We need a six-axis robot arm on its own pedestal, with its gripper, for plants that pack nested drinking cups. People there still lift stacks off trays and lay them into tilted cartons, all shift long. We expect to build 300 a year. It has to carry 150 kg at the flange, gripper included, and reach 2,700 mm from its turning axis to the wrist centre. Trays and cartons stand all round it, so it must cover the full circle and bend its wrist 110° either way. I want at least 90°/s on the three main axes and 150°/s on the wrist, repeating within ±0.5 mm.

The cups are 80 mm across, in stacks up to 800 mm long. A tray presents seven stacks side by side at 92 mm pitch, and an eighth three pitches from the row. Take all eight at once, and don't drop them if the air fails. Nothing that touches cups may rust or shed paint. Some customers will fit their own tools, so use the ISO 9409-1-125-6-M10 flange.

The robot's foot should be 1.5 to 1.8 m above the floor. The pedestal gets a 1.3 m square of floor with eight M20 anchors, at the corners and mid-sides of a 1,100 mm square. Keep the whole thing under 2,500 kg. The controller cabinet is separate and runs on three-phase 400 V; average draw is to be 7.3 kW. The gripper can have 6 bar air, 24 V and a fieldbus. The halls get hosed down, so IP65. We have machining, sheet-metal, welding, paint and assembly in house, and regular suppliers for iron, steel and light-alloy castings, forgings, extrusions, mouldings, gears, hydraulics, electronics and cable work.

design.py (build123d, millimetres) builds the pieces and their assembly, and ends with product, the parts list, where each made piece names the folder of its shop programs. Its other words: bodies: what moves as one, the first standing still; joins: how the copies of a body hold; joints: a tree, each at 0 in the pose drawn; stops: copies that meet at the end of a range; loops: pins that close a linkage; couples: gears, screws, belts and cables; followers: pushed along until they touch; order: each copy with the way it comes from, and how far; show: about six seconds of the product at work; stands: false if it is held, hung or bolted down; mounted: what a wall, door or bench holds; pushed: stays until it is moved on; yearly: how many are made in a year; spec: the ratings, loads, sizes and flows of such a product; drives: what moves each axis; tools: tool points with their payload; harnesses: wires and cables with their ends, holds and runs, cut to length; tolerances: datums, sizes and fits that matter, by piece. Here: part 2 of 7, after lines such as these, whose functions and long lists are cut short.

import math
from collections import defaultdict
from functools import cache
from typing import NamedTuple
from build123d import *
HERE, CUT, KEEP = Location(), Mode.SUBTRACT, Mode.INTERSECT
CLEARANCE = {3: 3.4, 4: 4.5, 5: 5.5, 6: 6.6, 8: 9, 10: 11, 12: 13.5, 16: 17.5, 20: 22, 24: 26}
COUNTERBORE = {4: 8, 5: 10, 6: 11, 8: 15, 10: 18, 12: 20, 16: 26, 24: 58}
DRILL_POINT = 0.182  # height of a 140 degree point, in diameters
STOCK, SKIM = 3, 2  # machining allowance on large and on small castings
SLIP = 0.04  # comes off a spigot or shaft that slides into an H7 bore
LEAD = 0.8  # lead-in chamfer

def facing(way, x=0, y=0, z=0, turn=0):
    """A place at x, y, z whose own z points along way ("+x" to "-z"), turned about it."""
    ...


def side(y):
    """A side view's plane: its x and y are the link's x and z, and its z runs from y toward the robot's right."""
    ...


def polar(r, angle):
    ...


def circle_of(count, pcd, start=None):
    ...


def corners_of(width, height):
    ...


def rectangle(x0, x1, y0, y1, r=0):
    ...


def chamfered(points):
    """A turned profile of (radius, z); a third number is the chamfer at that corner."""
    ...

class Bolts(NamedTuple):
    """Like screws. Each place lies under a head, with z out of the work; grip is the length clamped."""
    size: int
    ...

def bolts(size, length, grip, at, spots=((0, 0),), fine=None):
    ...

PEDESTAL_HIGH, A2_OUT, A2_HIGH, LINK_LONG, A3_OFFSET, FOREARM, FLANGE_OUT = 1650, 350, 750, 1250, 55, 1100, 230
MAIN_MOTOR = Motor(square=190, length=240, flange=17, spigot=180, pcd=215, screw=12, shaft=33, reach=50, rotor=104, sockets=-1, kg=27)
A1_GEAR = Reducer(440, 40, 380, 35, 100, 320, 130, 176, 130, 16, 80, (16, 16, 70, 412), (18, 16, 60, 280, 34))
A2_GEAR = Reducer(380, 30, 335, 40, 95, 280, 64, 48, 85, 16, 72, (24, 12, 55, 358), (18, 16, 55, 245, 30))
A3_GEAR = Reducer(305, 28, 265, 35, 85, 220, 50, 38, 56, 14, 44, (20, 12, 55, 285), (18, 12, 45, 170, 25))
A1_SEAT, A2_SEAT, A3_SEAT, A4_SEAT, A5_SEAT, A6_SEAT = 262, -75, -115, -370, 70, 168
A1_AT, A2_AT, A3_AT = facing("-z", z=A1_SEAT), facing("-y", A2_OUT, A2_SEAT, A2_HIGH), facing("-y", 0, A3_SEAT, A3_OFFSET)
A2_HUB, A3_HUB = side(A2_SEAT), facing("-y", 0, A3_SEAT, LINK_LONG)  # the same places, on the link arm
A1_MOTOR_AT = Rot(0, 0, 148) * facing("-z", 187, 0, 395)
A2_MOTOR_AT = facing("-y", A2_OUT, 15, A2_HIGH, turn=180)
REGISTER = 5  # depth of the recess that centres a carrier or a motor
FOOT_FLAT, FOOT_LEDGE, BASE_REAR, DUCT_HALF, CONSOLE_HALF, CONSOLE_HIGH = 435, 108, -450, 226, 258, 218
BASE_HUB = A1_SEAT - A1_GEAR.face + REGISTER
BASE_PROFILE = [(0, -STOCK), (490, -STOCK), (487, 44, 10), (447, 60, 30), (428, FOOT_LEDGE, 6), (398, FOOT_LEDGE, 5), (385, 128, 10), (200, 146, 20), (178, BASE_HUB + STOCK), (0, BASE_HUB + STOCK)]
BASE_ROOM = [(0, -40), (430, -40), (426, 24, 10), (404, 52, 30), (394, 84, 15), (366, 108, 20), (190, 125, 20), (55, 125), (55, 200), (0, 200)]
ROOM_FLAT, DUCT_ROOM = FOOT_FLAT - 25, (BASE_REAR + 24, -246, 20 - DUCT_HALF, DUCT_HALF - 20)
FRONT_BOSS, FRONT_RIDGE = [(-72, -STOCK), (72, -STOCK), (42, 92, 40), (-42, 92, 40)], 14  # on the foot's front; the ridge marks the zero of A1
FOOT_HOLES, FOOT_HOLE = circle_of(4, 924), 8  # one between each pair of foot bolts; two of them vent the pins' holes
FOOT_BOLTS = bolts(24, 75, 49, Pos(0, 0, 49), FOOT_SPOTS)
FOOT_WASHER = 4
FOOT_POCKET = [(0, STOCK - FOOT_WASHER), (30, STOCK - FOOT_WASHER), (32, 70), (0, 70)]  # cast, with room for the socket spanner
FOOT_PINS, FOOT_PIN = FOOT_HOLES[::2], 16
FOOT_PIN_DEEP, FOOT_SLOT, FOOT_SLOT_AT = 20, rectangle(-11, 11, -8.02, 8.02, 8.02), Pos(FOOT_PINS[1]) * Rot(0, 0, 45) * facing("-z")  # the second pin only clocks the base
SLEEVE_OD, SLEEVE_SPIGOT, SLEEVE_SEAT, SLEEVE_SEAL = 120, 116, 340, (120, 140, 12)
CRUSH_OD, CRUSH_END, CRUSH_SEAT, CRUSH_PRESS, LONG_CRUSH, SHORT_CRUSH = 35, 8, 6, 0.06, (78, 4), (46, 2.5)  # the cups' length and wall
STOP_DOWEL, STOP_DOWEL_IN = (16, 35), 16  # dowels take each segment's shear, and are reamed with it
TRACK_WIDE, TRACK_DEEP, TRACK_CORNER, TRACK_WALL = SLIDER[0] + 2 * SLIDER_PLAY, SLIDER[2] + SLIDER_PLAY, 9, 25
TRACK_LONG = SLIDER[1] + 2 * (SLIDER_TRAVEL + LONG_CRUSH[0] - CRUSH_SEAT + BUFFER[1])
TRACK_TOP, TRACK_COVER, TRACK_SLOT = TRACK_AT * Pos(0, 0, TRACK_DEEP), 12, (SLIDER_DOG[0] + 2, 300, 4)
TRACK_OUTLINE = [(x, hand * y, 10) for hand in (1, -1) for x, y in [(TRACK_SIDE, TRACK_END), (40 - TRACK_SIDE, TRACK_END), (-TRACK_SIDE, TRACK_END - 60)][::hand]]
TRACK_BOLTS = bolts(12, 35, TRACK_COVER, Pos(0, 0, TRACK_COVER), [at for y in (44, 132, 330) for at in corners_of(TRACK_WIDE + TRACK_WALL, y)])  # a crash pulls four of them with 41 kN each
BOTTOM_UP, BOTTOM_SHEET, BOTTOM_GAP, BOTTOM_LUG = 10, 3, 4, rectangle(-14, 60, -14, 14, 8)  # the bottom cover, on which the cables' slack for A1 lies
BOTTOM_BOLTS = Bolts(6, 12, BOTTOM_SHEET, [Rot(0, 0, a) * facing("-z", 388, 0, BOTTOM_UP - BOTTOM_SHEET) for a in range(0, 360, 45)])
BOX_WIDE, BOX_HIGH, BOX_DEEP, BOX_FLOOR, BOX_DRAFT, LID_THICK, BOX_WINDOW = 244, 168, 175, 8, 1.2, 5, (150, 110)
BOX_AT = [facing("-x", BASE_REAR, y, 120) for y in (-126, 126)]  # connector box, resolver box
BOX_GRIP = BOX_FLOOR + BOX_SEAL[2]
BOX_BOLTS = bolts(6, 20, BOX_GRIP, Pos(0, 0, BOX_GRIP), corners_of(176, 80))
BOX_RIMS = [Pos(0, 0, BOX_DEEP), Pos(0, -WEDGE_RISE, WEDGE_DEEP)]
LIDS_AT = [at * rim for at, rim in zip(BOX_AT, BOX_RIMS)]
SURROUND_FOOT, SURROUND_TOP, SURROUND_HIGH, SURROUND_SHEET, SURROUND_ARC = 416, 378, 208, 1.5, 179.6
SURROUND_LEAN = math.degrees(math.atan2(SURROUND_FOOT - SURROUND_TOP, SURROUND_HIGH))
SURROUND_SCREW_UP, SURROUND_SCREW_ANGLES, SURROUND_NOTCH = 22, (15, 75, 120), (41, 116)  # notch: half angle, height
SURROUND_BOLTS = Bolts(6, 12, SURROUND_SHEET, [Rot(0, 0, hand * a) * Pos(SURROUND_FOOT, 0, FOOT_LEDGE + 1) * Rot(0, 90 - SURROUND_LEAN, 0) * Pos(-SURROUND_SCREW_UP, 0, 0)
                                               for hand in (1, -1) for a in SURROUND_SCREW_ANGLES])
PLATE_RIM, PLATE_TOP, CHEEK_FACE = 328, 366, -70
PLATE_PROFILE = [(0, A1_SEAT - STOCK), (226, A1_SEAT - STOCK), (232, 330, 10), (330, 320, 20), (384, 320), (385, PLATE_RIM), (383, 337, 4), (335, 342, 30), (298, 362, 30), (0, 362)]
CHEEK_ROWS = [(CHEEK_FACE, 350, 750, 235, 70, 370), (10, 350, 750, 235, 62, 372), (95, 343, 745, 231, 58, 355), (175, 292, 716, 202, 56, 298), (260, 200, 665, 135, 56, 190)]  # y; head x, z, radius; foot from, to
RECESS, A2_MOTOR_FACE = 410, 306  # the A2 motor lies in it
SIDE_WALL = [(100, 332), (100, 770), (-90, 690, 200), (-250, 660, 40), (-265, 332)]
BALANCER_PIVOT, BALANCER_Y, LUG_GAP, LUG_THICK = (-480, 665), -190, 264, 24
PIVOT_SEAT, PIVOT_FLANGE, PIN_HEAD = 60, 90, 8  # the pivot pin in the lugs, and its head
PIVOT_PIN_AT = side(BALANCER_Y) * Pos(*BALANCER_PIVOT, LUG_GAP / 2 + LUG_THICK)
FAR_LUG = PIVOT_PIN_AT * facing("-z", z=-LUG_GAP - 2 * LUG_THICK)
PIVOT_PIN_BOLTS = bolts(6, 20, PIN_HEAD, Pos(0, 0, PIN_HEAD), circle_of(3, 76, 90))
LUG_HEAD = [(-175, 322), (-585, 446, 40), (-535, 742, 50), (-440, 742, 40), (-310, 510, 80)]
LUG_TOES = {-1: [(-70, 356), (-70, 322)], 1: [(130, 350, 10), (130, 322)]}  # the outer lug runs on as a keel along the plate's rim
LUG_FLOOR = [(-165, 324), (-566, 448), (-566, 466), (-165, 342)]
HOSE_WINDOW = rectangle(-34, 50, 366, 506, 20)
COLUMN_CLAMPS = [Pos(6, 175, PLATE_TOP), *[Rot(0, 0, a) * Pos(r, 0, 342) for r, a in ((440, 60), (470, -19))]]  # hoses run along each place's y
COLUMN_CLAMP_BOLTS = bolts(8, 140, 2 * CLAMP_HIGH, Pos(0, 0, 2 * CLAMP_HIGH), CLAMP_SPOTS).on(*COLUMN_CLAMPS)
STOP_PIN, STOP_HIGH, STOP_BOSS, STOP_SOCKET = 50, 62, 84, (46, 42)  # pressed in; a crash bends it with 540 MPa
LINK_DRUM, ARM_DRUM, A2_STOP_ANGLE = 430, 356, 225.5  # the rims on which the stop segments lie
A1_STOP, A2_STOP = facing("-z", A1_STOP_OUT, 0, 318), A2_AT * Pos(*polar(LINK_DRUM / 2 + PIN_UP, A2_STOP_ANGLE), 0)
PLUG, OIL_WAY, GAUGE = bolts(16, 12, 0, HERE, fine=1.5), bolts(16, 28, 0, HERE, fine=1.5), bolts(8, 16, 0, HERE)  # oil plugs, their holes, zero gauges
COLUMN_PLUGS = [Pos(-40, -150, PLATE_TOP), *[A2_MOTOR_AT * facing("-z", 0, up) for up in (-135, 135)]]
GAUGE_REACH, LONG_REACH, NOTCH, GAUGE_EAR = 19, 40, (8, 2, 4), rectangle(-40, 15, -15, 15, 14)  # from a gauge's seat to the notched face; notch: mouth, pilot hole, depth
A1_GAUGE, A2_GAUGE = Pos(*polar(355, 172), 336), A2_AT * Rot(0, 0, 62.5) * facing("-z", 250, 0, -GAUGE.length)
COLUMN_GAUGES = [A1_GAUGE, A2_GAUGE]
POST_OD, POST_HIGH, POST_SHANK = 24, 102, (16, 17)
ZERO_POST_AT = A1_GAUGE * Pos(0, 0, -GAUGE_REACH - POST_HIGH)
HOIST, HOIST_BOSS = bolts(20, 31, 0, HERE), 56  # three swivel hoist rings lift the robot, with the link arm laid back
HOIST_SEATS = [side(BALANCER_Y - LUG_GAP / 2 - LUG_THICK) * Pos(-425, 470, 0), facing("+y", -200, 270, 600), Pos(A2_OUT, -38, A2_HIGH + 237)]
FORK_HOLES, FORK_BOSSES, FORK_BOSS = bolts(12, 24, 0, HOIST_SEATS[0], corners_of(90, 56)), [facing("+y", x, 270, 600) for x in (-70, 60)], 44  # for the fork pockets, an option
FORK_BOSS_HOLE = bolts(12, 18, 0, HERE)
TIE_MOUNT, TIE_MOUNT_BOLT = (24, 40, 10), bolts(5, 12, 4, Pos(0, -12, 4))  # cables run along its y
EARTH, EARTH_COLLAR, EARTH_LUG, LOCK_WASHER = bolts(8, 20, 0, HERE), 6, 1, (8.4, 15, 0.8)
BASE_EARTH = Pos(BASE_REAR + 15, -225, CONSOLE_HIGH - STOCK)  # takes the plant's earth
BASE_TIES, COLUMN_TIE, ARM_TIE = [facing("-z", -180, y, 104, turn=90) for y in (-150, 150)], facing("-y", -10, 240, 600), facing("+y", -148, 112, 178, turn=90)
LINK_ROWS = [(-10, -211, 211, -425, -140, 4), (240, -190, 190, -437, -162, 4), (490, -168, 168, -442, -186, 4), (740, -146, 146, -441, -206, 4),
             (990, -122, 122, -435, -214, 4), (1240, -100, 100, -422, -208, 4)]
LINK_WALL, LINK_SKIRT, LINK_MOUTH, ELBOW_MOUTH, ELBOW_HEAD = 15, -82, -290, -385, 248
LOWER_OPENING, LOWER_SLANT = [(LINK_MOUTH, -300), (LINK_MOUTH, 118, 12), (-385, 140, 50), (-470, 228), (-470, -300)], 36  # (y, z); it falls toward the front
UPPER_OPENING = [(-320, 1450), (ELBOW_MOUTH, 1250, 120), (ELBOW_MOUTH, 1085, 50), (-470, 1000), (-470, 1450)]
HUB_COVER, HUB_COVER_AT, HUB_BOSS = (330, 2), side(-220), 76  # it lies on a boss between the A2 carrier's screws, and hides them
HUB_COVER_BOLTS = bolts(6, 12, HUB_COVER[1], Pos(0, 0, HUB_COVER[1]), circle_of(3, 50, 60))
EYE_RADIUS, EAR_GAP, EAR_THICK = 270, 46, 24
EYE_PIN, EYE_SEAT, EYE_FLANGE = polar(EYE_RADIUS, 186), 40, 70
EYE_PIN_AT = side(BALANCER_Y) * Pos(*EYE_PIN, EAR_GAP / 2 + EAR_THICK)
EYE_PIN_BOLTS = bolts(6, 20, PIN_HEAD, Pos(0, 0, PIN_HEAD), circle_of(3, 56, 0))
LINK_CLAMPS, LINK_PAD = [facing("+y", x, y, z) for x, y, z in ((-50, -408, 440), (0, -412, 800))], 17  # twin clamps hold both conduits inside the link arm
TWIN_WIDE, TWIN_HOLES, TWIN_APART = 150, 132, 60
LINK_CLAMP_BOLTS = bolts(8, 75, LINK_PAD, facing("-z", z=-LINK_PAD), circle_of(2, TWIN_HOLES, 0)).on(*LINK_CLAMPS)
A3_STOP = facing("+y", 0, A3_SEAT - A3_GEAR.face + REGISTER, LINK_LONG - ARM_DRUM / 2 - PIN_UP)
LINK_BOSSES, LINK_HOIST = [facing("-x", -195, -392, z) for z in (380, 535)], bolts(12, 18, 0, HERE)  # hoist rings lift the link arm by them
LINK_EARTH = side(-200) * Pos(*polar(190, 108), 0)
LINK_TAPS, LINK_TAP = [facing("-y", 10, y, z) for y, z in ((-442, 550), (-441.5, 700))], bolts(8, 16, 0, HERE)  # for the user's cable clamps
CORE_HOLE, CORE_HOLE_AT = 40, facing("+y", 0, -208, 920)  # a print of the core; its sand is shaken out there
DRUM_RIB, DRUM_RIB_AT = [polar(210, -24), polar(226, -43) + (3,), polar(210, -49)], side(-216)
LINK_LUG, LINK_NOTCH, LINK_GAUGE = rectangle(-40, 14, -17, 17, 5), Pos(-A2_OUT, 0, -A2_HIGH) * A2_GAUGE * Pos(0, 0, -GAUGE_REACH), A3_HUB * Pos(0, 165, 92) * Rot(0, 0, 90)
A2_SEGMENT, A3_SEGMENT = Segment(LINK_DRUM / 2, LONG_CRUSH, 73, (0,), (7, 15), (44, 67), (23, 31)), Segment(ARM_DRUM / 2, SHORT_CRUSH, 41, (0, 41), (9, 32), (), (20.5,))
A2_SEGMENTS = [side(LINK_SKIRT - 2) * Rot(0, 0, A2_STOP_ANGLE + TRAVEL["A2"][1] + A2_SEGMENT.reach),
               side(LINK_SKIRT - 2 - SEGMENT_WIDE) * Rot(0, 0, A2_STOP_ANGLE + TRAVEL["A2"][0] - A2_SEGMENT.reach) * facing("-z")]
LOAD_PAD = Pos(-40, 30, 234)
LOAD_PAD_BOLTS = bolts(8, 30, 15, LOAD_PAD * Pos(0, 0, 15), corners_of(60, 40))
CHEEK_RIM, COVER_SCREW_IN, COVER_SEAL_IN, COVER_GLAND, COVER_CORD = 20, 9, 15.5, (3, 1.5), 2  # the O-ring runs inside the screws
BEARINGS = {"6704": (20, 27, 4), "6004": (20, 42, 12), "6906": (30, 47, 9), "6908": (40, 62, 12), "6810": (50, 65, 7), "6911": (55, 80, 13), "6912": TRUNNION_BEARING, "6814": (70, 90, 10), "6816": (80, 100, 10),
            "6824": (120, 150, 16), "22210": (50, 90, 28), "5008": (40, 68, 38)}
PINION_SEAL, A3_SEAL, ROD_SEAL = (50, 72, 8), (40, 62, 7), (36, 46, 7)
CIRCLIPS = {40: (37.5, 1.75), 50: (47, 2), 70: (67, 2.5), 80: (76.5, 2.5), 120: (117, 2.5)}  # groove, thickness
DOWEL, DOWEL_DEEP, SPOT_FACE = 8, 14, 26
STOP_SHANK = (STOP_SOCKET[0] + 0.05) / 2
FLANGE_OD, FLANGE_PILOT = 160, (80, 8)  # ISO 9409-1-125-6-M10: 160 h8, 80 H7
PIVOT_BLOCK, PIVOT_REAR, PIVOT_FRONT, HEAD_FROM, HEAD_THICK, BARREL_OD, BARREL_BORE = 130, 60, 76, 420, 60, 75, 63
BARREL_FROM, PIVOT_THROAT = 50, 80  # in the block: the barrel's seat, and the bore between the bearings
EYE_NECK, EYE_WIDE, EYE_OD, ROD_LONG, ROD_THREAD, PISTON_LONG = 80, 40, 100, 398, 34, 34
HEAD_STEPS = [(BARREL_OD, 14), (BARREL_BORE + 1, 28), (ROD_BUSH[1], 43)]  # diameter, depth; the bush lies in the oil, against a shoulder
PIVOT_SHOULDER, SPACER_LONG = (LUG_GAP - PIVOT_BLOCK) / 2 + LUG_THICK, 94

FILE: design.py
PIVOT_PIN_LONG, EYE_PIN_LONG = PIVOT_SHOULDER + PIVOT_BLOCK + SPACER_LONG + 0.2, EAR_GAP + 2 * EAR_THICK - 1  # from the head to the circlip, and to the tip
PIN_PLAY, NIPPLE, GREASE_WAY = 0.02, bolts(6, 6, 0, Pos(0, 0, PIN_HEAD)), (3, facing("+y", z=-EAR_GAP / 2 - EAR_THICK))
BARREL_TUBE, BARREL_SPIGOT, BARREL_LONG = 76, 28, HEAD_FROM - BARREL_FROM + HEAD_STEPS[0][1]
BARREL_RING_AT, ROD_RING_AT, PISTON_NOSE = BARREL_LONG - 7, 5.5, 10
BARREL_END = [(BARREL_BORE / 2, 0, 1.5), ((BARREL_OD - SLIP) / 2, 0, LEAD), ((BARREL_OD - SLIP) / 2, BARREL_SPIGOT), (BARREL_TUBE / 2, BARREL_SPIGOT)]
BARREL_PROFILE = chamfered(BARREL_END + [(r, BARREL_LONG - z, *chamfer) for r, z, *chamfer in BARREL_END[::-1]])
ROD_PROFILE = chamfered([(0, -ROD_THREAD), (12, -ROD_THREAD, 2), (12, 0), (18, 0, 1.5), (18, ROD_LONG, 1.5), (12, ROD_LONG), (12, ROD_LONG + ROD_THREAD, 2), (0, ROD_LONG + ROD_THREAD)])
ROD_RELIEFS = [(19.6, -6, 0), (19.6, ROD_LONG, ROD_LONG + 6)]  # grooves: diameter, from, to
PISTON_PROFILE = chamfered([(12, -PISTON_LONG), (BARREL_BORE / 2 - 0.04, -PISTON_LONG, 1), (BARREL_BORE / 2 - 0.04, PISTON_NOSE, 1),
                            (18 + SLIP, PISTON_NOSE, 1), (18 + SLIP, 0), (12, 0)])
PISTON_GROOVE, SPANNER_HOLE, SPANNER_SPOTS = (53, -24, -16), 6, circle_of(2, 44)  # piston and eye are tightened onto the rod's shoulders, with thread lock
PIVOT_BODY, PIVOT_JOURNAL, EYE_JOURNAL = ((d - PIN_PLAY) / 2 for d in (PIVOT_SEAT, BEARINGS["22210"][0], EYE_SEAT))
SPACER_PROFILE = chamfered([(PIVOT_JOURNAL + PIN_PLAY, 0, 0.5), (PIVOT_BODY - PIN_PLAY / 2, 0, 1), (PIVOT_BODY - PIN_PLAY / 2, SPACER_LONG, 1), (PIVOT_JOURNAL + PIN_PLAY, SPACER_LONG, 0.5)])
PIVOT_PIN_PROFILE = chamfered([(0, -PIVOT_PIN_LONG - 7), (PIVOT_JOURNAL, -PIVOT_PIN_LONG - 7, 1.5), (PIVOT_JOURNAL, -PIVOT_SHOULDER), (PIVOT_BODY, -PIVOT_SHOULDER, 1), (PIVOT_BODY, 0),
                               (PIVOT_FLANGE / 2, 0), (PIVOT_FLANGE / 2, PIN_HEAD, 1), (0, PIN_HEAD)])
EYE_PIN_PROFILE = chamfered([(0, -EYE_PIN_LONG), (EYE_JOURNAL, -EYE_PIN_LONG, 1.5), (EYE_JOURNAL, 0), (EYE_FLANGE / 2, 0), (EYE_FLANGE / 2, PIN_HEAD, 1), (0, PIN_HEAD)])


def stop_profile(high):
    return chamfered([(0, 2 - STOP_SOCKET[1]), (STOP_SHANK, 2 - STOP_SOCKET[1], 1), (STOP_SHANK, 0), (STOP_PIN / 2, 0), (STOP_PIN / 2, high, 2), (0, high)])


def crush_profile(long, wall):
    r, inner = (CRUSH_OD + CRUSH_PRESS) / 2, CRUSH_OD / 2 - wall
    return chamfered([(inner, 0), (r, 0, 0.5), (r, long, 1), (0, long), (0, long - CRUSH_END), (inner, long - CRUSH_END)])


def circlip_groove(d, z, way=1):
    return (CIRCLIPS[d][0], *sorted((z, z + way * (CIRCLIPS[d][1] + 0.25))))


# ---------------------------------------------------------------- boxes on the base
BOARD, BOARD_HOLES, BOARD_SHIFT = (150, 110, 1.6), [(x, y) for x in (-70, 0, 70) for y in (-50, 50)], -22
STANDOFF, STANDOFF_SHANK, STANDOFF_THREAD, STANDOFF_SEAT = 10, 4.2, 6.5, (5.4, 1.9)  # clinched into blind seats, so that the lid stays tight
BOARD_AT = LIDS_AT[1] * facing("-z", BOARD_SHIFT, 0, -STANDOFF)
BOARD_BOLTS = bolts(3, 6, BOARD[2], Pos(0, 0, BOARD[2]), BOARD_HOLES)
# The connector box has its sockets on a pad of its outer wall, and nothing on its lid: with the lid off, every contact, gland and earth nut is at hand.
SOCKET_FACE, SOCKET_WALL, SOCKET_PAD_HALF, SOCKET_PAD_FROM = -123, 11, 75, 80
MOTOR_SOCKET, MOTOR_WINDOW = facing("-x", SOCKET_FACE, 0, 108), (112, 36, 4.5)  # cut-out and screws of a size 24 B bulkhead housing
BUNDLES = {"Motor cable gland": (63, 35), "Tool line gland": (32, 19), "Resolver cable gland": (32, 18), "Blind plug": (63, 0)}  # thread, bundle
SOCKET_BOLTS = bolts(4, 12, 5, Pos(0, 0, 5), corners_of(130, 32))  # their holes end blind in the corner bosses
TOOL_SOCKET, AIR_UNION, DATA_SOCKET = facing("-x", SOCKET_FACE, -25, 152), facing("-x", SOCKET_FACE, 25, 152), facing("+z", 78, -6, LID_THICK, turn=90)
DATA_PLUG, DATA_CABLE = (120, 43, 98), 9  # the hood of the controller's data cable, which leaves it downward
PLUG_LUG, PLUG_BOLTS = (18, 72, 8), bolts(5, 16, 11, Pos(0, 0, SOCKET_BOLTS.grip + 11), [(0, -28), (0, 28)])  # its locking screws
PLUG_GLAND, GLAND_LONG = facing("+x", DATA_PLUG[0] / 2, 0, 78, turn=30), 110
EARTH_SEAL = (8.7, 14, 1)
BOX_EARTH = bolts(EARTH.size, EARTH.length, BOX_GRIP, Pos(72, 61, BOX_GRIP))  # this stud passes through the floor, into the base frame
BREATHER, BREATHER_AT = (40, 22), BOX_RIMS[1] * Pos(78, 2 - BOX_HIGH / 2, SKIM) * Rot(BOX_DRAFT, 0, 0) * facing("-y", z=-24)  # its cap: diameter, height
PANEL_THREAD = (20, 1.5)

# ---------------------------------------------------------------- tool hose rail and bracket
RAIL, RAIL_WALL, TOOL_HOSE, RAIL_FROM, RAIL_LONG, RAIL_YAW = 30, 3, 58, -35, 500, 38
RAIL_BLOCK = (108, 40, 25, 55)  # width, length, below and above the rail
BIG_CLAMP_HIGH, BIG_CLAMP_SPOTS = 84, [(-44, 0), (44, 0)]
RAIL_Z = LOAD_PAD.position.Z + LOAD_PAD_BOLTS.grip + RAIL_BLOCK[2]
HOLDER_OUT, HOLDER_LEAN, HOLDER_SWIVEL, HOLDER_BALL = 400, 25, -44, 80
RAIL_AT = Pos(-75, 135, RAIL_Z) * Rot(0, 0, RAIL_YAW)
RAIL_BLOCKS = [RAIL_AT * Pos(x, 0, 0) * Rot(-lean, 0, -90) for x, lean in ((0, 0), (70, 0), (HOLDER_OUT, HOLDER_LEAN))]  # the rail runs along each one's y
BLOCK_FOOT_BOLTS = bolts(8, 30, LOAD_PAD_BOLTS.grip, facing("-z", z=-RAIL_BLOCK[2] - LOAD_PAD_BOLTS.grip), BIG_CLAMP_SPOTS)
LOW_CLAMP_BOLTS, HOLDER_STUD = bolts(8, 100, BIG_CLAMP_HIGH, Pos(0, 0, BIG_CLAMP_HIGH), BIG_CLAMP_SPOTS), bolts(16, 24, 0, HERE)
BLOCK_SET_SCREW = facing("-z", z=-RAIL / 2 - 8)
PROTECTOR = (92, 40)
PROTECTORS = [Pos(x, y, z) * Rot(0, droop, yaw) * facing("+x") for x, y, z, droop, yaw in ((439, 432, 384, 7, 2), (574, 438, 368, 7, 3), (781, 449, 337, 10, 3), (1016, 453, 287, 15, -1))]
RAIL_FOOT = [(-85, -8, 8), (5, -8, 8), (38, 145, 8), (-38, 242, 8), (-130, 170, 8)]
# The bracket's collar grips the swing housing's nose, and the lines cross A6 in a rotary feed-through, so the hose follows A4 and A5 only.
NOSE_LAND, COLLAR_FROM, COLLAR_OD, COLLAR_BORE, COLLAR_LONG, COLLAR_SLIT = 198, 174, 220, 186, 50, 3
COLLAR_GAP, COLLAR_JAW = 28, (132, 28)  # the A6 gauge lies in the gap; the jaws begin at this radius, and are this long
COLLAR_AT, COLLAR_EAR, COLLAR_PAD = facing("+x", COLLAR_FROM), (156, 32), (135, 40)  # reach and half width of its ears, and of its pad
COLLAR_BOLT = bolts(10, 60, COLLAR_EAR[1] + COLLAR_SLIT / 2, facing("+y", -(COLLAR_EAR[0] + COLLAR_JAW[0]) / 2, COLLAR_EAR[1], COLLAR_JAW[1] / 2))
PAD_AT = facing("+y", COLLAR_FROM, COLLAR_PAD[0])  # x runs toward the gripper
TORQUE_ARM, TORQUE_REACH = 6, 106
TORQUE_OUTLINE = [(x, hand * y, 5) for hand in (-1, 1) for x, y in [(0, COLLAR_PAD[1]), (68, COLLAR_PAD[1]), (TORQUE_REACH + 12, 10)][::-hand]]
TORQUE_BOLT = bolts(8, 20, TORQUE_ARM, Pos(TORQUE_REACH, 0, TORQUE_ARM))
SOCKET_FOOT_BOLTS = bolts(8, 45, TORQUE_ARM + 24, Pos(COLLAR_LONG / 2, 0, TORQUE_ARM + 24), corners_of(26, 58))
BRACKET_LEAN, BRACKET_SEAT, BRACKET_OUT, BRACKET_LONG, UPRIGHT_LONG = 25, 56, 254, 280, 405
ROD_SEAT = Pos(36, 0, 20) * Rot(0, BRACKET_LEAN, 0)  # on the pad; z runs along the rod
SOCKET_OUTLINE = [(0, TORQUE_ARM), (66, TORQUE_ARM), *[(p.X, p.Z, 3) for p in ((ROD_SEAT * Pos(x, 0, BRACKET_SEAT)).position for x in (28, -28))], (0, 64, 3)]
BRACKET_AT = PAD_AT * ROD_SEAT
CROSS_BLOCK, CROSS_APART = (50, 88), 38
CROSS_AT = BRACKET_AT * Pos(0, 0, BRACKET_OUT) * Rot(0, 0, -43)
UPRIGHT_AT = CROSS_AT * facing("-y", -CROSS_APART, 35)
END_CLAMP, END_BALL = UPRIGHT_AT * Pos(0, 0, UPRIGHT_LONG) * Rot(0, 0, -116), Pos(70, 0, -20)
END_SWIVEL, END_SET_SCREW = END_BALL * Rot(0, 0, -57) * Rot(0, 76, 0), facing("-x", -RAIL / 2 - 8, 0, -28)
CROSS_SET_SCREW = facing("-x", -CROSS_APART - RAIL / 2 - 8)
BRACKET_PIN, BRACKET_PINS = (8, 50), [facing("+y", z=37), BRACKET_AT.inverse() * CROSS_AT * facing("+y")]  # on the rod, which the hose twists with 70 N m

# ---------------------------------------------------------------- gripper
DISC_OD, SPACER_FROM, SPACER_TO, HEAD_DISC, FRAME_PLATE = 260, 16, 110, 15, 12
ADAPTER_SPIGOT = (FLANGE_PILOT[0] - SLIP) / 2
ADAPTER_PROFILE = chamfered([(0, -6), (ADAPTER_SPIGOT, -6, 0.8), (ADAPTER_SPIGOT, 0), (DISC_OD / 2, 0, 1), (DISC_OD / 2, SPACER_FROM, 1), (0, SPACER_FROM)])
ADAPTER_SLOT = rectangle(-6.5, 6.5, -5.01, 5.01, 5.01)  # the spigot centres the gripper, and the pin only clocks it
# The neck is a rotary feed-through: its rotor carries the gripper
NECK_OD, NECK_TRACK, STATOR_FROM, STATOR_TO = 222, 196, 19, 82
NECK_PROFILE = chamfered([(74, SPACER_FROM, 1), (NECK_TRACK / 2, SPACER_FROM, 1), (NECK_TRACK / 2, STATOR_TO + 1), (NECK_OD / 2 - 3, STATOR_TO + 1, 1), (NECK_OD / 2 - 3, SPACER_TO, 1), (74, SPACER_TO, 1)])
STATOR_AT, BRUSH_AT = facing("+x", FLANGE_OUT), Rot(0, 0, 100) * facing("+x", NECK_OD / 2 - 6, 0, 52)
BRUSH_BOLTS = bolts(4, 25, 20, Pos(0, 0, 20), [(0, -17), (0, 17)])
STATOR_PORTS = {kind: Rot(0, 0, angle) * facing("+x", NECK_OD / 2 + 12, 0, 50) for kind, angle in (("cable", -34), ("air", -50))}
ROTOR_PORTS = {kind: Rot(0, 0, angle) * facing("+x", NECK_OD / 2 + 22, 0, 96) for kind, angle in (("cable", 218), ("air", 234))}
NECK_BOLTS = bolts(10, 120, SPACER_TO + HEAD_DISC - SPACER_FROM - 3, Pos(0, 0, SPACER_TO + HEAD_DISC - 3), circle_of(6, 175, 0))
CROSSHEAD, CROSSHEAD_FROM, CROSSHEAD_TO = rectangle(-530, 530, -135, 40, 6), 345, 360
WEB_Y, RIB_X, RIB_THICK, GUSSET_X, RIB_TOP = 28, 64, 20, 494, SPACER_TO + HEAD_DISC
NECK_PINS, RIB_PIN = circle_of(2, 175), -37  # dowels locate the neck and the ribs
NECK_SLOT_AT = Pos(NECK_PINS[1]) * Rot(0, 0, 90)  # at each end of the neck one dowel centres, and the other only clocks
WEB_OUTLINE = [(-500, CROSSHEAD_FROM), (-500, 240), (-260, 215), (-130, 152), (190, 152), (400, 240), (500, 240), (500, CROSSHEAD_FROM)]
WEB_WINDOWS = [[(-285, 245, 5), (-90, 207, 5), (-225, 331, 5)], rectangle(-50, 50, 222, 254, 6), rectangle(74, 130, 222, 254, 6)]  # the last two lie behind the valve box
RIB_REAR, RIB_NOTCH, RIB_WINDOW = [(-135, CROSSHEAD_FROM), (-100, RIB_TOP)], (-26, 286), rectangle(-85, 0, 160, 266, 20)  # an air fitting stands in the notch
RIB_OUTLINE = [*RIB_REAR, (WEB_Y, RIB_TOP), (WEB_Y, RIB_NOTCH[1]), (*RIB_NOTCH, 12), (RIB_NOTCH[0], CROSSHEAD_FROM)]
RIB_LEAN = math.degrees(math.atan2(RIB_REAR[1][0] - RIB_REAR[0][0], CROSSHEAD_FROM - RIB_TOP))
RIB_TIE = Pos(0, *RIB_REAR[1]) * Rot(RIB_LEAN, 0, 0) * facing("-y", z=105, turn=90) * Pos(0, -TIE_MOUNT_BOLT.places[0].position.Y, 0)
WEB_TIES = {x: facing("-y", x, WEB_Y, 288, turn=90) for x in (-320, -130, 170, 360)}
GUSSET_OUTLINE = [(0, 240), (WEB_Y, 240), (WEB_Y, CROSSHEAD_FROM), (-135, CROSSHEAD_FROM), (-135, 338)]
RIB_PINS = [(-RIB_X, RIB_PIN), (RIB_X, RIB_PIN)]
# Eight M8 at 14 kN: A5's peak of 2,500 N m adds 7 kN to the worst, and their friction holds 1,650 N m against A6's peak of 1,500.
RIB_TOP_BOLTS = bolts(8, 25, 6.5, facing("-z", z=RIB_TOP - 6.5), [(0, y) for y in (88, 58, 16, -14)])
RIB_FOOT_BOLTS = bolts(8, 25, 6.5, Pos(0, 0, CROSSHEAD_FROM + 6.5), [(0, y) for y in (-118, -92, -66, -40)])
GUSSET_FOOT_BOLTS = bolts(6, 20, 8, Pos(0, 0, CROSSHEAD_FROM + 8), [(0, -85), (0, -10)])
RIB_WEB_BOLTS, GUSSET_WEB_BOLTS = (Bolts(6, 20, 5, [facing("+y", 0, WEB_Y + 5, z) for z in pair]) for pair in ((190, 272), (268, 318)))
WEB_FOOT_BOLTS = bolts(6, 20, 8, Pos(0, WEB_Y + FRAME_PLATE / 2, CROSSHEAD_FROM + 8), [(x, 0) for x in (-420, -260, -110, 110, 260, 420)])
RIBS, GUSSETS = [Pos(x, 0, 0) for x in (-RIB_X, RIB_X)], [Pos(x, 0, 0) for x in (-GUSSET_X, GUSSET_X)]
CARRIER_FROM, CARRIER_END, CARRIER_FRONT, CARRIER_THICK = -230, 510, 80, 20  # the bank's carrier steps down from the crosshead, and stands out before the web
CARRIER, CARRIER_FACE = rectangle(CARRIER_FROM, CARRIER_END, -135, CARRIER_FRONT, 6), Pos(0, 0, CROSSHEAD_TO + CARRIER_THICK)
CARRIER_BOLTS = bolts(8, 25, 11, Pos(0, 0, CROSSHEAD_TO + 11), [(x, y) for x in (-205, 0, 276, 468) for y in (-121, 14)])
CARRIER_PINS = [(-205, -55), (475, -55)]
END_PLATE, END_PLATE_AT = rectangle(-45, 40, CROSSHEAD_TO, 448, 4), facing("+x", CARRIER_FROM - FRAME_PLATE)  # it shields the bank's cylinders
END_PLATE_BOLTS = Bolts(6, 20, 5, [facing("-x", CARRIER_FROM - 5, y, CROSSHEAD_TO + CARRIER_THICK / 2) for y in (-30, 28)])
BRACE_OUTLINE, BRACE_AT = [(WEB_Y + FRAME_PLATE, 240), (48, 240), (CARRIER_FRONT, 352), (CARRIER_FRONT, CROSSHEAD_TO), (WEB_Y + FRAME_PLATE, CROSSHEAD_TO)], Pos(476, 0, 0)
BRACE_WEB_BOLT, BRACE_FOOT_BOLT = bolts(6, 25, FRAME_PLATE, facing("-y", 0, WEB_Y, 312)), bolts(6, 25, 13, Pos(0, 62, CROSSHEAD_TO + 13))
VALVE_BOX, VALVE_WINDOW, VALVE_BOX_AT = (270, 156, 95), (184, 28), facing("+y", 35, WEB_Y + FRAME_PLATE, 238)
VALVE_BOX_BOLTS = bolts(6, 20, BOX_GRIP, Pos(0, 0, BOX_GRIP), corners_of(160, 100))
TERMINAL_SEAL, VENT = (196, 42, 18), bolts(12, 7, 0, HERE, fine=1.5)  # the terminal shuts the box's window; the valves exhaust through the row of vents
VENTS = [Pos(x, -VALVE_BOX[1] / 2, VALVE_BOX[2] + SKIM) * Rot(BOX_DRAFT, 0, 0) * facing("-y", z=-68) for x in range(0, 100, 22)]
VALVE_LID_BOLTS = bolts(5, 16, LID_THICK, Pos(0, 0, VALVE_BOX[2] + LID_THICK), corners_of(VALVE_BOX[0] - 24, VALVE_BOX[1] - 24))
TERMINAL_BOLTS = bolts(5, 12, 5, Pos(0, 0, BOX_FLOOR + 5), corners_of(120, 66))  # set in thread sealant
VALVE_PORTS, VALVE_INLET, VALVE_SOCKET = [-77 + 12 * k for k in range(8)], 52, 80  # along the box
# The stacks of 80 mm cups lie side by side on the tray, 92 apart; each tube slides over one with 1 mm to spare all round.
TUBE_OD, TUBE_WALL, TUBE_PITCH, TUBE_ROW, TUBE_TIP = 85, 1.5, 92, -65, 1345
TUBE_LONG = TUBE_TIP - CROSSHEAD_TO
TUBES = [Pos((k - 4.5) * TUBE_PITCH, TUBE_ROW, CROSSHEAD_TO) for k in (0, *range(3, 10))]  # the first stands three pitches from the next
TUBE_ROOM = (TUBE_PITCH - 1) / 2  # from a tube's axis to the sides of its block, guide and ring
BANK = TUBES[1:]  # these pass through the carrier, which holds their blocks
BLOCKS = [TUBES[0], *[at * Pos(0, 0, CARRIER_THICK) for at in BANK]]
BLOCK_OD, BLOCK_BOSS, BLOCK_LUG, BLOCK_HIGH, BLOCK_SLIT, BLOCK_BORE = 98, 15, (13, 63), 76, 3, TUBE_OD + 0.2  # the lugs: half width, reach
BLOCK_BOLTS = bolts(6, 90, BLOCK_HIGH, Pos(0, 0, BLOCK_HIGH), [(-36, 35), (36, 35)])
PINCH_BOLT = bolts(6, 25, BLOCK_LUG[0] + BLOCK_SLIT / 2, facing("-x", -BLOCK_LUG[0], -56, BLOCK_HIGH / 2), [(0, -24), (0, 24)])
MOUTH_PROFILE = chamfered([(TUBE_OD / 2 + 0.1, -4), (TUBE_ROOM - 0.5, -4, 1), (TUBE_ROOM - 0.5, 10, 0.3), (TUBE_ROOM - 1.5, 10), (TUBE_OD / 2 - TUBE_WALL, 1), (TUBE_OD / 2 - TUBE_WALL, 0),
                           (TUBE_OD / 2 + 0.1, 0)])  # it leads a stack in
PUSH_ROD, CYLINDER_SPOT, CYLINDER_OD, CYLINDER_LONG, STROKE, PUSH_FROM = 6, (-12, 67), 24, 70, 10, 83
CATCH_PIVOT, CATCH_THICK, CATCH_PIN = (52, TUBE_LONG - 25), 3, 4  # (y, z)
CATCH_LEVER = (CYLINDER_SPOT[1] - CATCH_PIVOT[0], -STROKE / 2)
PUSH_LONG, PUSH_HOOK, PUSH_BEND = CATCH_PIVOT[1] + CATCH_LEVER[1] - PUSH_FROM, 24, 9
CYLINDER_THREAD, CYLINDERS = bolts(16, 12, 0, HERE, fine=1.5), [at * Pos(CYLINDER_SPOT) for at in TUBES]
AIR_PORT, FITTING_HIGH = bolts(5, 4, 0, facing("-z", z=-CYLINDER_THREAD.length)), 16
AIR_ELBOW = Rot(0, 0, 45) * facing("+x", 24, 0, 28)  # the cylinder that stands under a rib has a swivel elbow
NIPPLE_LONG, NIPPLE_RELIEF = 70, (13.6, -3, 0)  # the lone tube's cylinder stands on an extension nipple, in thread sealant
NIPPLE_PROFILE = chamfered([(0, -CYLINDER_THREAD.length), (CYLINDER_THREAD.size / 2, -CYLINDER_THREAD.length, 1), (CYLINDER_THREAD.size / 2, 0), (CYLINDER_OD / 2, 0, 0.5), (CYLINDER_OD / 2, NIPPLE_LONG, 0.5), (0, NIPPLE_LONG)])
CATCH_OUTLINE = [(-21, -27, 1), (-13, -27, 1), (3, -8, 3), (20, -14, 4), (25, -1, 4), (-3, 8, 4)]
CATCH_WINDOW, GUIDE_AT, GUIDE_THICK = (4, TUBE_LONG - 68, TUBE_LONG - 25), TUBE_LONG - 88, 3
CLEVIS = (12, 16, -6, 16, 10)  # width, height, from and to along the tube, end of the slot


# ================================================================ sketches and features
def outline(points):
    """A sketch from corners (x, y); a third number rounds that corner."""
    edges, ends = [], []
    for before, (x, y, *r), after in zip(points[-1:] + points[:-1], points, points[1:] + points[:1]):
        corner = Vector(x, y)
        if r and r[0]:
            u, v = ((Vector(*p[:2]) - corner).normalized() for p in (before, after))
            half = math.acos(u.dot(v)) / 2
            ends.append([corner + way * (r[0] / math.tan(half)) for way in (u, v)])
            edges.append(Edge.make_three_point_arc(ends[-1][0], corner + (u + v).normalized() * (r[0] / math.sin(half) - r[0]), ends[-1][1]))
        else:
            ends.append([corner, corner])
    edges += [Edge.make_line(a[1], b[0]) for a, b in zip(ends, ends[1:] + ends[:1]) if (a[1] - b[0]).length > 1e-6]
    return Face(Wire(edges))

def rounded(long, wide, r, out=0):
    """A centred rectangle with round corners, grown by out."""
    return outline([(x, y, r + out) for x, y in corners_of(long + 2 * out, wide + 2 * out)])


def slab(points, z0, z1, at=HERE, mode=Mode.ADD, draft=0):
    """Extrudes an outline from z0 to z1."""
    sketch = points if isinstance(points, Face) else outline(points)
    sketch = at * Pos(0, 0, z0) * (sketch if sketch.normal_at().Z * (z1 - z0) > 0 else -sketch)
    return extrude(sketch, abs(z1 - z0), taper=draft, mode=mode)


def pad(points, depth, at, stock=STOCK):
    """A drafted boss on a casting, with its face at z = 0."""
    return slab(points, stock, -depth, at, draft=-2)


def turned(profile, at=HERE, mode=Mode.ADD, arc=360):
    """Revolves a profile of (radius, z) about z."""
    return revolve(at * Rot(90, 0, 0) * outline(profile), Axis.Z.located(at), arc, mode=mode)


def disc(d, z0, z1, at=HERE, mode=Mode.ADD, spots=((0, 0),)):
    with Locations(*[at * Pos(x, y, (z0 + z1) / 2) for x, y in spots]):
        return Cylinder(d / 2, abs(z1 - z0), mode=mode)


def bore(d, depth, at, lead=LEAD):
    """A seat that is bored into the face at z = 0, with its lead-in."""
    turned([(0, -depth), (d / 2, -depth), (d / 2, -lead), (d / 2 + lead, 0), (0, 0)], at, CUT)


def blend(casting, r):
    """Rounds the seam that the last feature has made."""
    fillet(casting.edges(Select.NEW), r)


def holes(places, profile):
    tool = Solid.revolve(Rot(90, 0, 0) * outline(profile), 360, Axis.Z)
    add([at * tool for at in places], mode=CUT)


def clear_holes(screws, sunk=0):
    """Clearance holes; sunk is the depth of their counterbores."""
    r, head = CLEARANCE[screws.size] / 2, COUNTERBORE.get(screws.size, 0) / 2
    holes(screws.places, [(0, -screws.grip - 1), (r, -screws.grip - 1), *([(r, 0), (head, 0), (head, sunk), (0, sunk)] if sunk else [(r, 1), (0, 1)])])


def tapped_holes(*sets):
    for screws in sets:
        r, core, top = screws.size / 2, (screws.size - screws.pitch) / 2, -screws.grip
        thread, drilled = top - screws.thread, top - screws.drilled
        holes(screws.places, [(0, top + 1), (r, top + 1), (r, thread), (core, thread), (core, drilled), (0, drilled - 2 * core * DRILL_POINT)])


def face_groove(line, at):
    """For an O-ring along a rounded rectangle, in the face at z = 0."""
    wide, deep = COVER_GLAND
    slab(rounded(*line, wide / 2) - rounded(*line, -wide / 2), -deep, 0, at, CUT)


def dowel_holes(places, z0, z1):
    holes(places, rectangle(0, STOP_DOWEL[0] / 2, z0, z1))


def notch(at):
    """The cone into which a zero gauge's feeler drops."""
    d, pilot, deep = NOTCH
    holes([at], [(0, -deep), (pilot / 2, -deep), (pilot / 2, (pilot - d) / 2), (d / 2, 0), (0, 0)])


def oval(z, x0, x1, y0, y1, full):
    """A section between an ellipse (full = 2) and a rectangle, whose flats are drafted away from the parting at its middle."""
    points = []
    for c, s in circle_of(24, 2):
        r = (abs(c) ** full + abs(s) ** full) ** (-1 / full)
        points.append(((x0 + x1 + (x1 - x0) * r * c) / 2, (y0 + y1 + (y1 - y0) * r * s * (1 - 0.02 * (full - 2) * abs(r * c))) / 2, z))
    return Face(Wire([Edge.make_spline(points, periodic=True, parameters=list(range(25)))]))


def lofted(rows, at=HERE, wall=0, mode=Mode.ADD):
    """Lofts rows of (z, x0, x1, y0, y1, fullness); with a wall, the room inside."""
    return loft([at * oval(z, x0 + wall, x1 - wall, y0 + wall, y1 - wall, full) for z, x0, x1, y0, y1, full in rows], mode=mode)


def drop(centre, r, first, second):
    """A round head, and its tangents down to two foot points."""
    def touch(foot, hand):
        return Vector(centre) + Vector(polar(r, math.degrees(math.atan2(foot[1] - centre[1], foot[0] - centre[0]) + hand * math.acos(r / math.dist(foot, centre)))))
    crown = Vector(centre) + (Vector(centre) * 2 - Vector(first) - Vector(second)).normalized() * r
    a, b = touch(second, 1), touch(first, -1)
    return Face(Wire([Edge.make_line(first, second), Edge.make_line(second, a), Edge.make_three_point_arc(a, crown, b), Edge.make_line(b, first)]))


def belt_line(span, r0, r1):
    """The outline round a circle r0 at x = -span and a circle r1 at the origin."""
    angle = 90 + math.degrees(math.asin((r1 - r0) / span))
    (x0, y0), (x1, y1) = polar(r0, angle), polar(r1, angle)
    a, b, c, d = (x0 - span, -y0), (x1, -y1), (x1, y1), (x0 - span, y0)
    return Face(Wire([Edge.make_line(a, b), Edge.make_three_point_arc(b, (r1, 0), c), Edge.make_line(c, d), Edge.make_three_point_arc(d, (-span - r0, 0), a)]))


def flank(module, teeth, thinner, radii):
    """(radius, half the tooth's angle) along a 20 degree involute."""
    r = module * teeth / 2

    def involute(radius):
        pressure = math.acos(min(1, r * math.cos(math.radians(20)) / radius))
        return math.tan(pressure) - pressure
    return [(q, math.degrees((math.pi * module / 2 - thinner) / (2 * r) + involute(r) - involute(q))) for q in radii]


def gear_corners(module, teeth, thinner, root=1.25, tip=1):
    r = module * teeth / 2
    foot = max(r * math.cos(math.radians(20)), r - 0.6 * module)
    rise = flank(module, teeth, thinner, (r - root * module, *[foot + share * (r + tip * module - foot) for share in ((0, 0.2, 0.45, 0.7, 1) if teeth < 20 else (0, 0.3, 0.65, 1))]))
    return [polar(q, 360 * k / teeth + hand * half) for k in range(teeth) for hand in (-1, 1) for q, half in rise[::-hand]]


# ================================================================ base frame: ductile iron, sand-cast
@cache
def base_skin():
    with BuildPart() as skin:
        turned(BASE_PROFILE)
        slab(rectangle(-FOOT_FLAT, FOOT_FLAT, -FOOT_FLAT, FOOT_FLAT), -STOCK, 200, mode=KEEP, draft=3)
        for front, half in ((-265, DUCT_HALF), (BASE_REAR + 30, CONSOLE_HALF)):  # cable duct, and its flange for the two boxes
            slab(rectangle(BASE_REAR - 30, front, -half, half, 14), -STOCK, CONSOLE_HIGH, draft=1.5)
        slab(TRACK_OUTLINE, STOCK, FOOT_LEDGE - TRACK_TOP.position.Z, TRACK_TOP, draft=-1.5)  # walls of the trailing stop's track
        slab(rounded(TRACK_WIDE, TRACK_LONG, TRACK_CORNER, -STOCK), STOCK, STOCK - TRACK_DEEP, TRACK_TOP, CUT, draft=1.5)
        slab(rectangle(-500, BASE_REAR - STOCK, -300, 300), -10, 250, mode=CUT)
        front = Pos(FOOT_FLAT, 0, 0) * Rot(0, -3, 0)
        slab(FRONT_BOSS, -12, 3, front * facing("+x"))
        disc(FRONT_RIDGE, -STOCK, FRONT_BOSS[-1][1] - 4, front)
        disc(1200, -10, -STOCK, mode=CUT)
        for angle in [hand * a for hand in (1, -1) for a in SURROUND_SCREW_ANGLES]:  # lugs for the surround
            slab(rectangle(370, SURROUND_FOOT - 1, -20, 20, 9), FOOT_LEDGE - 3, FOOT_LEDGE + 36, Rot(0, 0, angle), draft=SURROUND_LEAN)
        holes(FOOT_BOLTS.places, FOOT_POCKET)
    return skin.part


@cache
def base_room():
    with BuildPart() as room:
        turned(BASE_ROOM)
        slab(corners_of(2 * ROOM_FLAT, 2 * ROOM_FLAT), -40, 200, mode=KEEP)
        slab(rectangle(*DUCT_ROOM, 4), -40, CONSOLE_HIGH - 20)
        for at in BOX_AT:
            slab([(x, y, 20) for x, y in corners_of(*BOX_WINDOW)], -40, 30, at)
        for at in BASE_TIES:
            slab(rectangle(-16, 16, -26, 26, 6), -30, 0, at, CUT)
        for at in BOTTOM_BOLTS.places:
            slab(BOTTOM_LUG, -BOTTOM_SHEET - 18, -BOTTOM_SHEET, at, CUT)
    return room.part


@cache
def make_base_frame():
    with BuildPart() as base:
        add(base_skin())
        add(base_room(), mode=CUT)
        disc(1200, -10, 0, mode=CUT)  # foot face
        disc(400, BASE_HUB, BASE_HUB + 10, mode=CUT)
        slab(rectangle(-500, BASE_REAR, -300, 300), -10, 250, mode=CUT)  # console face
        bore(A1_GEAR.hub, REGISTER, Pos(0, 0, BASE_HUB))
        bore(SLEEVE_SEAL[1], SLEEVE_SEAL[2], Pos(0, 0, BASE_HUB - REGISTER))
        disc(SLEEVE_OD + 4, 100, BASE_HUB, mode=CUT)
        clear_holes(A1_GEAR.carrier_bolts.on(A1_AT), sunk=8)
        clear_holes(FOOT_BOLTS.on(Pos(0, 0, -FOOT_WASHER)), sunk=STOCK + 1)
        bore(FOOT_PIN + SLIP, FOOT_PIN_DEEP, facing("-z", *FOOT_PINS[0]))
        holes([facing("-z", *FOOT_PINS[0], FOOT_PIN_DEEP)], [(0, 0), (FOOT_PIN / 2, 0), (0, -0.3 * FOOT_PIN)])  # the drill's point
        slab(FOOT_SLOT, -FOOT_PIN_DEEP, 0, FOOT_SLOT_AT, CUT)
        disc(FOOT_HOLE, 0, FOOT_LEDGE, mode=CUT, spots=FOOT_HOLES)
        slab(corners_of(120, 500), 0, 10, TRACK_TOP, CUT)
        slab(rounded(TRACK_WIDE, TRACK_LONG, TRACK_CORNER), -TRACK_DEEP, 0, TRACK_TOP, CUT)
        for at in (ZERO_POST_AT, BASE_EARTH):
            disc(SPOT_FACE, 0, 10, at, CUT)
        disc(POST_SHANK[0], -30, 0, ZERO_POST_AT, CUT)
        tapped_holes(BOX_BOLTS.on(*BOX_AT), TRACK_BOLTS.on(TRACK_TOP), SURROUND_BOLTS, BOTTOM_BOLTS, TIE_MOUNT_BOLT.on(*BASE_TIES), EARTH.on(BASE_EARTH), BOX_EARTH.on(BOX_AT[0]))
    return base.part


@cache
def make_bottom_cover():
    rear, front, right, left = DUCT_ROOM
    with BuildPart() as cover:
        disc(2 * (BASE_ROOM[2][0] - BOTTOM_GAP), BOTTOM_UP - BOTTOM_SHEET, BOTTOM_UP)
        slab(corners_of(2 * (ROOM_FLAT - BOTTOM_GAP), 2 * (ROOM_FLAT - BOTTOM_GAP)), 0, BOTTOM_UP, mode=KEEP)
        slab(rectangle(rear + BOTTOM_GAP, front, right + BOTTOM_GAP, left - BOTTOM_GAP, 6), BOTTOM_UP - BOTTOM_SHEET, BOTTOM_UP)
        clear_holes(BOTTOM_BOLTS)
    return cover.part


# ================================================================ rotating column: ductile iron, sand-cast
@cache
def column_skin():
    with BuildPart() as skin:
        loft([side(y) * drop((x, z), r, (rear, 332), (front, 332)) for y, x, z, r, rear, front in CHEEK_ROWS])
        turned(PLATE_PROFILE)
        turned([(0, 0), (SPOT_FACE / 2, 0), (SPOT_FACE / 2 + 4, 10), (0, 10)], A1_GAUGE, CUT)
        disc(A2_GEAR.flange + 8, -10, STOCK, A2_AT)  # reducer seat
        disc(STOP_BOSS, -10, STOCK, A2_STOP)
        turned([(0, -14), (STOP_BOSS / 2 + 2, -14), (STOP_BOSS / 2, STOCK), (0, STOCK)], A1_STOP)
        slab(GAUGE_EAR, -GAUGE.length - STOCK, 0, A2_GAUGE)
        for at in HOIST_SEATS[1:]:
            disc(HOIST_BOSS, -20, 0, at)
        for at in FORK_BOSSES:
            disc(FORK_BOSS, -20, 0, at)
        slab(outline(SIDE_WALL) - outline(HOSE_WINDOW), 0, 23, side(263))
        lugs = side(BALANCER_Y)
        slab(LUG_FLOOR, -LUG_GAP / 2 - LUG_THICK + 4, LUG_GAP / 2 + LUG_THICK - 4, lugs)  # outrigger for the counterbalance
        for hand in (-1, 1):
            inner, outer = hand * LUG_GAP / 2, hand * (LUG_GAP / 2 + LUG_THICK)
            slab(LUG_HEAD + LUG_TOES[hand], inner, outer, lugs)
        disc(PIVOT_FLANGE + 4, -10, STOCK, PIVOT_PIN_AT)
        slab([(x, y, 24) for x, y in corners_of(196, 196)], -STOCK, 45, A1_MOTOR_AT)  # motor pad
        disc(40, -10, 0, COLUMN_PLUGS[0])
        slab(rectangle(-48, 48, -20, 20, 8), -10, 0, COLUMN_CLAMPS[0])
        for at in COLUMN_CLAMPS[1:]:  # ears for the hose clamps
            slab(rectangle(-130, 50, -22, 22, 12), -22, 0, at)
        holes([A1_STOP, A2_STOP], rectangle(0, STOP_SOCKET[0] / 2 - STOCK, -STOP_SOCKET[1] - SKIM, STOCK))  # the sockets are cored
    return skin.part


@cache
def column_rooms():
    with BuildPart() as leg:  # the hollow leg under the cheek, open to the right
        loft([side(y) * drop((x, z), r - 20, (rear + 22, 366), (front - 10, 366)) for y, x, z, r, rear, front in CHEEK_ROWS])
        slab(rectangle(0, 600, CHEEK_FACE + 18, 240), 350, 700, mode=KEEP)
        disc(RECESS + 40, -400, 10, A2_AT, CUT)
        for at in (A1_STOP, A2_STOP):
            disc(STOP_BOSS, -STOP_SOCKET[1] - 12, 0, at, CUT)
        slab(rectangle(130, 300, 385, 450, 25), 40, 110, side(0))
    with BuildPart() as recess:  # A2 gear chamber and motor recess
        pilot = A2_GEAR.pilot / 2 - STOCK
        floor, register = REGISTER - 90 - STOCK, MAIN_MOTOR.spigot / 2 - STOCK
        turned(chamfered([(0, 40), (pilot, 40), (pilot, -61, 5), (28, -61), (28, floor), (register, floor), (register, -90 - STOCK), (150, -90 - STOCK), (156, -82), (186, -82, 4), (190, -48, 4),
                          (RECESS / 2, -48, 4), (RECESS / 2 + 5, -380), (0, -380)]), A2_AT)
    with BuildPart() as chamber:  # A1 gear chamber
        pilot = A1_GEAR.pilot / 2 - STOCK
        turned(chamfered([(0, 40), (pilot, 40), (pilot, -78, 5), (76, -78), (72, STOCK - 78), (SLEEVE_SPIGOT / 2 - STOCK, STOCK - 78), (SLEEVE_SPIGOT / 2 - STOCK, -140), (0, -140)]), A1_AT)
        disc(58, -30, 82, A1_MOTOR_AT)
    return leg.part, recess.part, chamber.part


@cache
def make_rotating_column():
    with BuildPart() as column:
        add(column_skin())
        for room in column_rooms():
            add(room, mode=CUT)
        disc(480, 0, 10, A1_AT, CUT)
        disc(STOP_PIN + 14, 0, 10, A1_STOP, CUT)
        bore(A1_GEAR.pilot, A1_GEAR.back + 3, A1_AT)
        disc(640, 0, 10, A2_AT, CUT)
        bore(A2_GEAR.pilot, A2_GEAR.back + 3, A2_AT)
        for at in (A1_STOP, A2_STOP):
            bore(*STOP_SOCKET, at)
        slab(corners_of(200, 200), -10, 0, A1_MOTOR_AT, CUT)
        disc(A2_MOTOR_FACE, -10, 0, A2_MOTOR_AT, CUT)
        for at in (A1_MOTOR_AT, A2_MOTOR_AT):
            bore(MAIN_MOTOR.spigot, REGISTER, at * facing("-z"))
            bore(PINION_SEAL[1], PINION_SEAL[2] + 2, at * facing("-z", z=REGISTER))
        disc(156, SLEEVE_SEAT - 10, SLEEVE_SEAT, mode=CUT)
        bore(SLEEVE_SPIGOT, 24, facing("-z", z=SLEEVE_SEAT))
        disc(PIVOT_FLANGE + 10, 0, 10, PIVOT_PIN_AT, CUT)
        for lug in (PIVOT_PIN_AT, FAR_LUG):
            bore(PIVOT_SEAT, LUG_THICK + 2, lug)
        tapped_holes(A1_GEAR.case_bolts.on(A1_AT), A2_GEAR.case_bolts.on(A2_AT), MAIN_MOTOR.bolts.on(A1_MOTOR_AT, A2_MOTOR_AT), TIE_MOUNT_BOLT.on(COLUMN_TIE), COLUMN_CLAMP_BOLTS,
                     PIVOT_PIN_BOLTS.on(PIVOT_PIN_AT), HOIST.on(*HOIST_SEATS), FORK_HOLES, FORK_BOSS_HOLE.on(*FORK_BOSSES), OIL_WAY.on(*COLUMN_PLUGS), GAUGE.on(*COLUMN_GAUGES))
    return column.part


# ================================================================ link arm: ductile iron, hollow sand casting
@cache
def link_skin():
    with BuildPart() as skin:
        lofted(LINK_ROWS)
        disc(LINK_DRUM, -LINK_SKIRT, 10 - LINK_MOUTH, side(0))
        inner = A3_GEAR.face - REGISTER - STOCK
        turned([(0, inner), (ELBOW_HEAD / 2, inner), (ELBOW_HEAD / 2 - 8, inner + 200), (0, inner + 200)], A3_HUB)
        disc(STOP_BOSS, -30, STOCK, A3_STOP)
        slab(LINK_LUG, -22, 0, LINK_NOTCH)
        slab(DRUM_RIB, 0, 16, DRUM_RIB_AT)
        slab(rectangle(-58, 15, -15, 15, 14), -GAUGE.length, 0, LINK_GAUGE)
        for at in LINK_BOSSES:
            turned([(0, -65), (20, -65), (16, 0, 2), (0, 0)], at)
        for hand in (-1, 1):  # ears for the counterbalance's eye
            slab(drop(EYE_PIN, 48, polar(200, 215), polar(200, 160)), hand * EAR_GAP / 2, hand * (EAR_GAP / 2 + EAR_THICK), side(BALANCER_Y))
        disc(EYE_FLANGE + 2, -10, STOCK, EYE_PIN_AT)
    return skin.part


@cache
def link_rooms():
    with BuildPart() as hollow:
        lofted(LINK_ROWS, wall=LINK_WALL)
        floor = A2_GEAR.face + A2_GEAR.carrier[4] + STOCK
        disc(LINK_DRUM - 4, 0, floor, A2_HUB, CUT)
        disc(LINK_DRUM - 66, floor, A2_SEAT - LINK_MOUTH + 12, A2_HUB)
        turned([(0, -20), (HUB_BOSS / 2 + 3, -20), (HUB_BOSS / 2, STOCK), (0, STOCK)], HUB_COVER_AT, CUT)
        floor = A3_GEAR.face + A3_GEAR.carrier[4] + STOCK
        disc(272, 0, floor, A3_HUB, CUT)
        disc(STOP_BOSS, -STOP_SOCKET[1] - 12, 0, A3_STOP, CUT)
        disc(204, floor, 300, A3_HUB)
        for at in LINK_CLAMPS:
            slab(rounded(TWIN_WIDE + 10, 20, 8), -2 * LINK_PAD, 0, at, CUT)
        for opening, slant in ((LOWER_OPENING, LOWER_SLANT), (UPPER_OPENING, 0)):
            slab(opening, -420, 300, Rot(0, slant, 0) * facing("+x"))
        slab(rectangle(-240, 240, -500, 0), -300, 1450, mode=KEEP)
        disc(CORE_HOLE, -2 * LINK_WALL, 20, CORE_HOLE_AT)
    with BuildPart() as skirt:  # the A2 reducer lies in it
        turned([(0, -30), (198, -30), (195, A2_GEAR.face - REGISTER, 12), (0, A2_GEAR.face - REGISTER)], A2_HUB)
    return hollow.part, skirt.part


@cache
def make_link_arm():
    with BuildPart() as link:
        add(link_skin())
        for room in link_rooms():
            add(room, mode=CUT)
        disc(ELBOW_HEAD + 8, 60, A3_GEAR.face - REGISTER, A3_HUB, CUT)
        for d, at in ((STOP_BOSS + 6, A3_STOP), (EYE_FLANGE + 8, EYE_PIN_AT), (SPOT_FACE, LINK_EARTH), (HUB_BOSS + 8, HUB_COVER_AT)):
            disc(d, 0, 10, at, CUT)
        for gear, hub in ((A2_GEAR, A2_HUB), (A3_GEAR, A3_HUB)):
            bore(gear.hub, REGISTER, hub * facing("-z", z=gear.face - REGISTER))
            clear_holes(gear.carrier_bolts.on(hub))
            holes(gear.carrier_bolts.on(hub).places, rectangle(0, SPOT_FACE / 2, 0, STOCK + 1))
        clear_holes(LINK_CLAMP_BOLTS, sunk=20)
        bore(EYE_SEAT, EAR_GAP + 2 * EAR_THICK + 1, EYE_PIN_AT)
        bore(*STOP_SOCKET, A3_STOP)
        notch(LINK_NOTCH)
        dowel_holes([at * pin for at in A2_SEGMENTS for pin in A2_SEGMENT.pins], -22, 1)
        tapped_holes(*A2_SEGMENT.holes(*A2_SEGMENTS), LINK_TAP.on(*LINK_TAPS), EYE_PIN_BOLTS.on(EYE_PIN_AT), GAUGE.on(LINK_GAUGE), LINK_HOIST.on(*LINK_BOSSES), EARTH.on(LINK_EARTH),
                     HUB_COVER_BOLTS.on(HUB_COVER_AT))
    return link.part


@cache
def make_hub_cover():
    with BuildPart() as cover:
        disc(HUB_COVER[0], 0, HUB_COVER[1])
        clear_holes(HUB_COVER_BOLTS)
    return cover.part
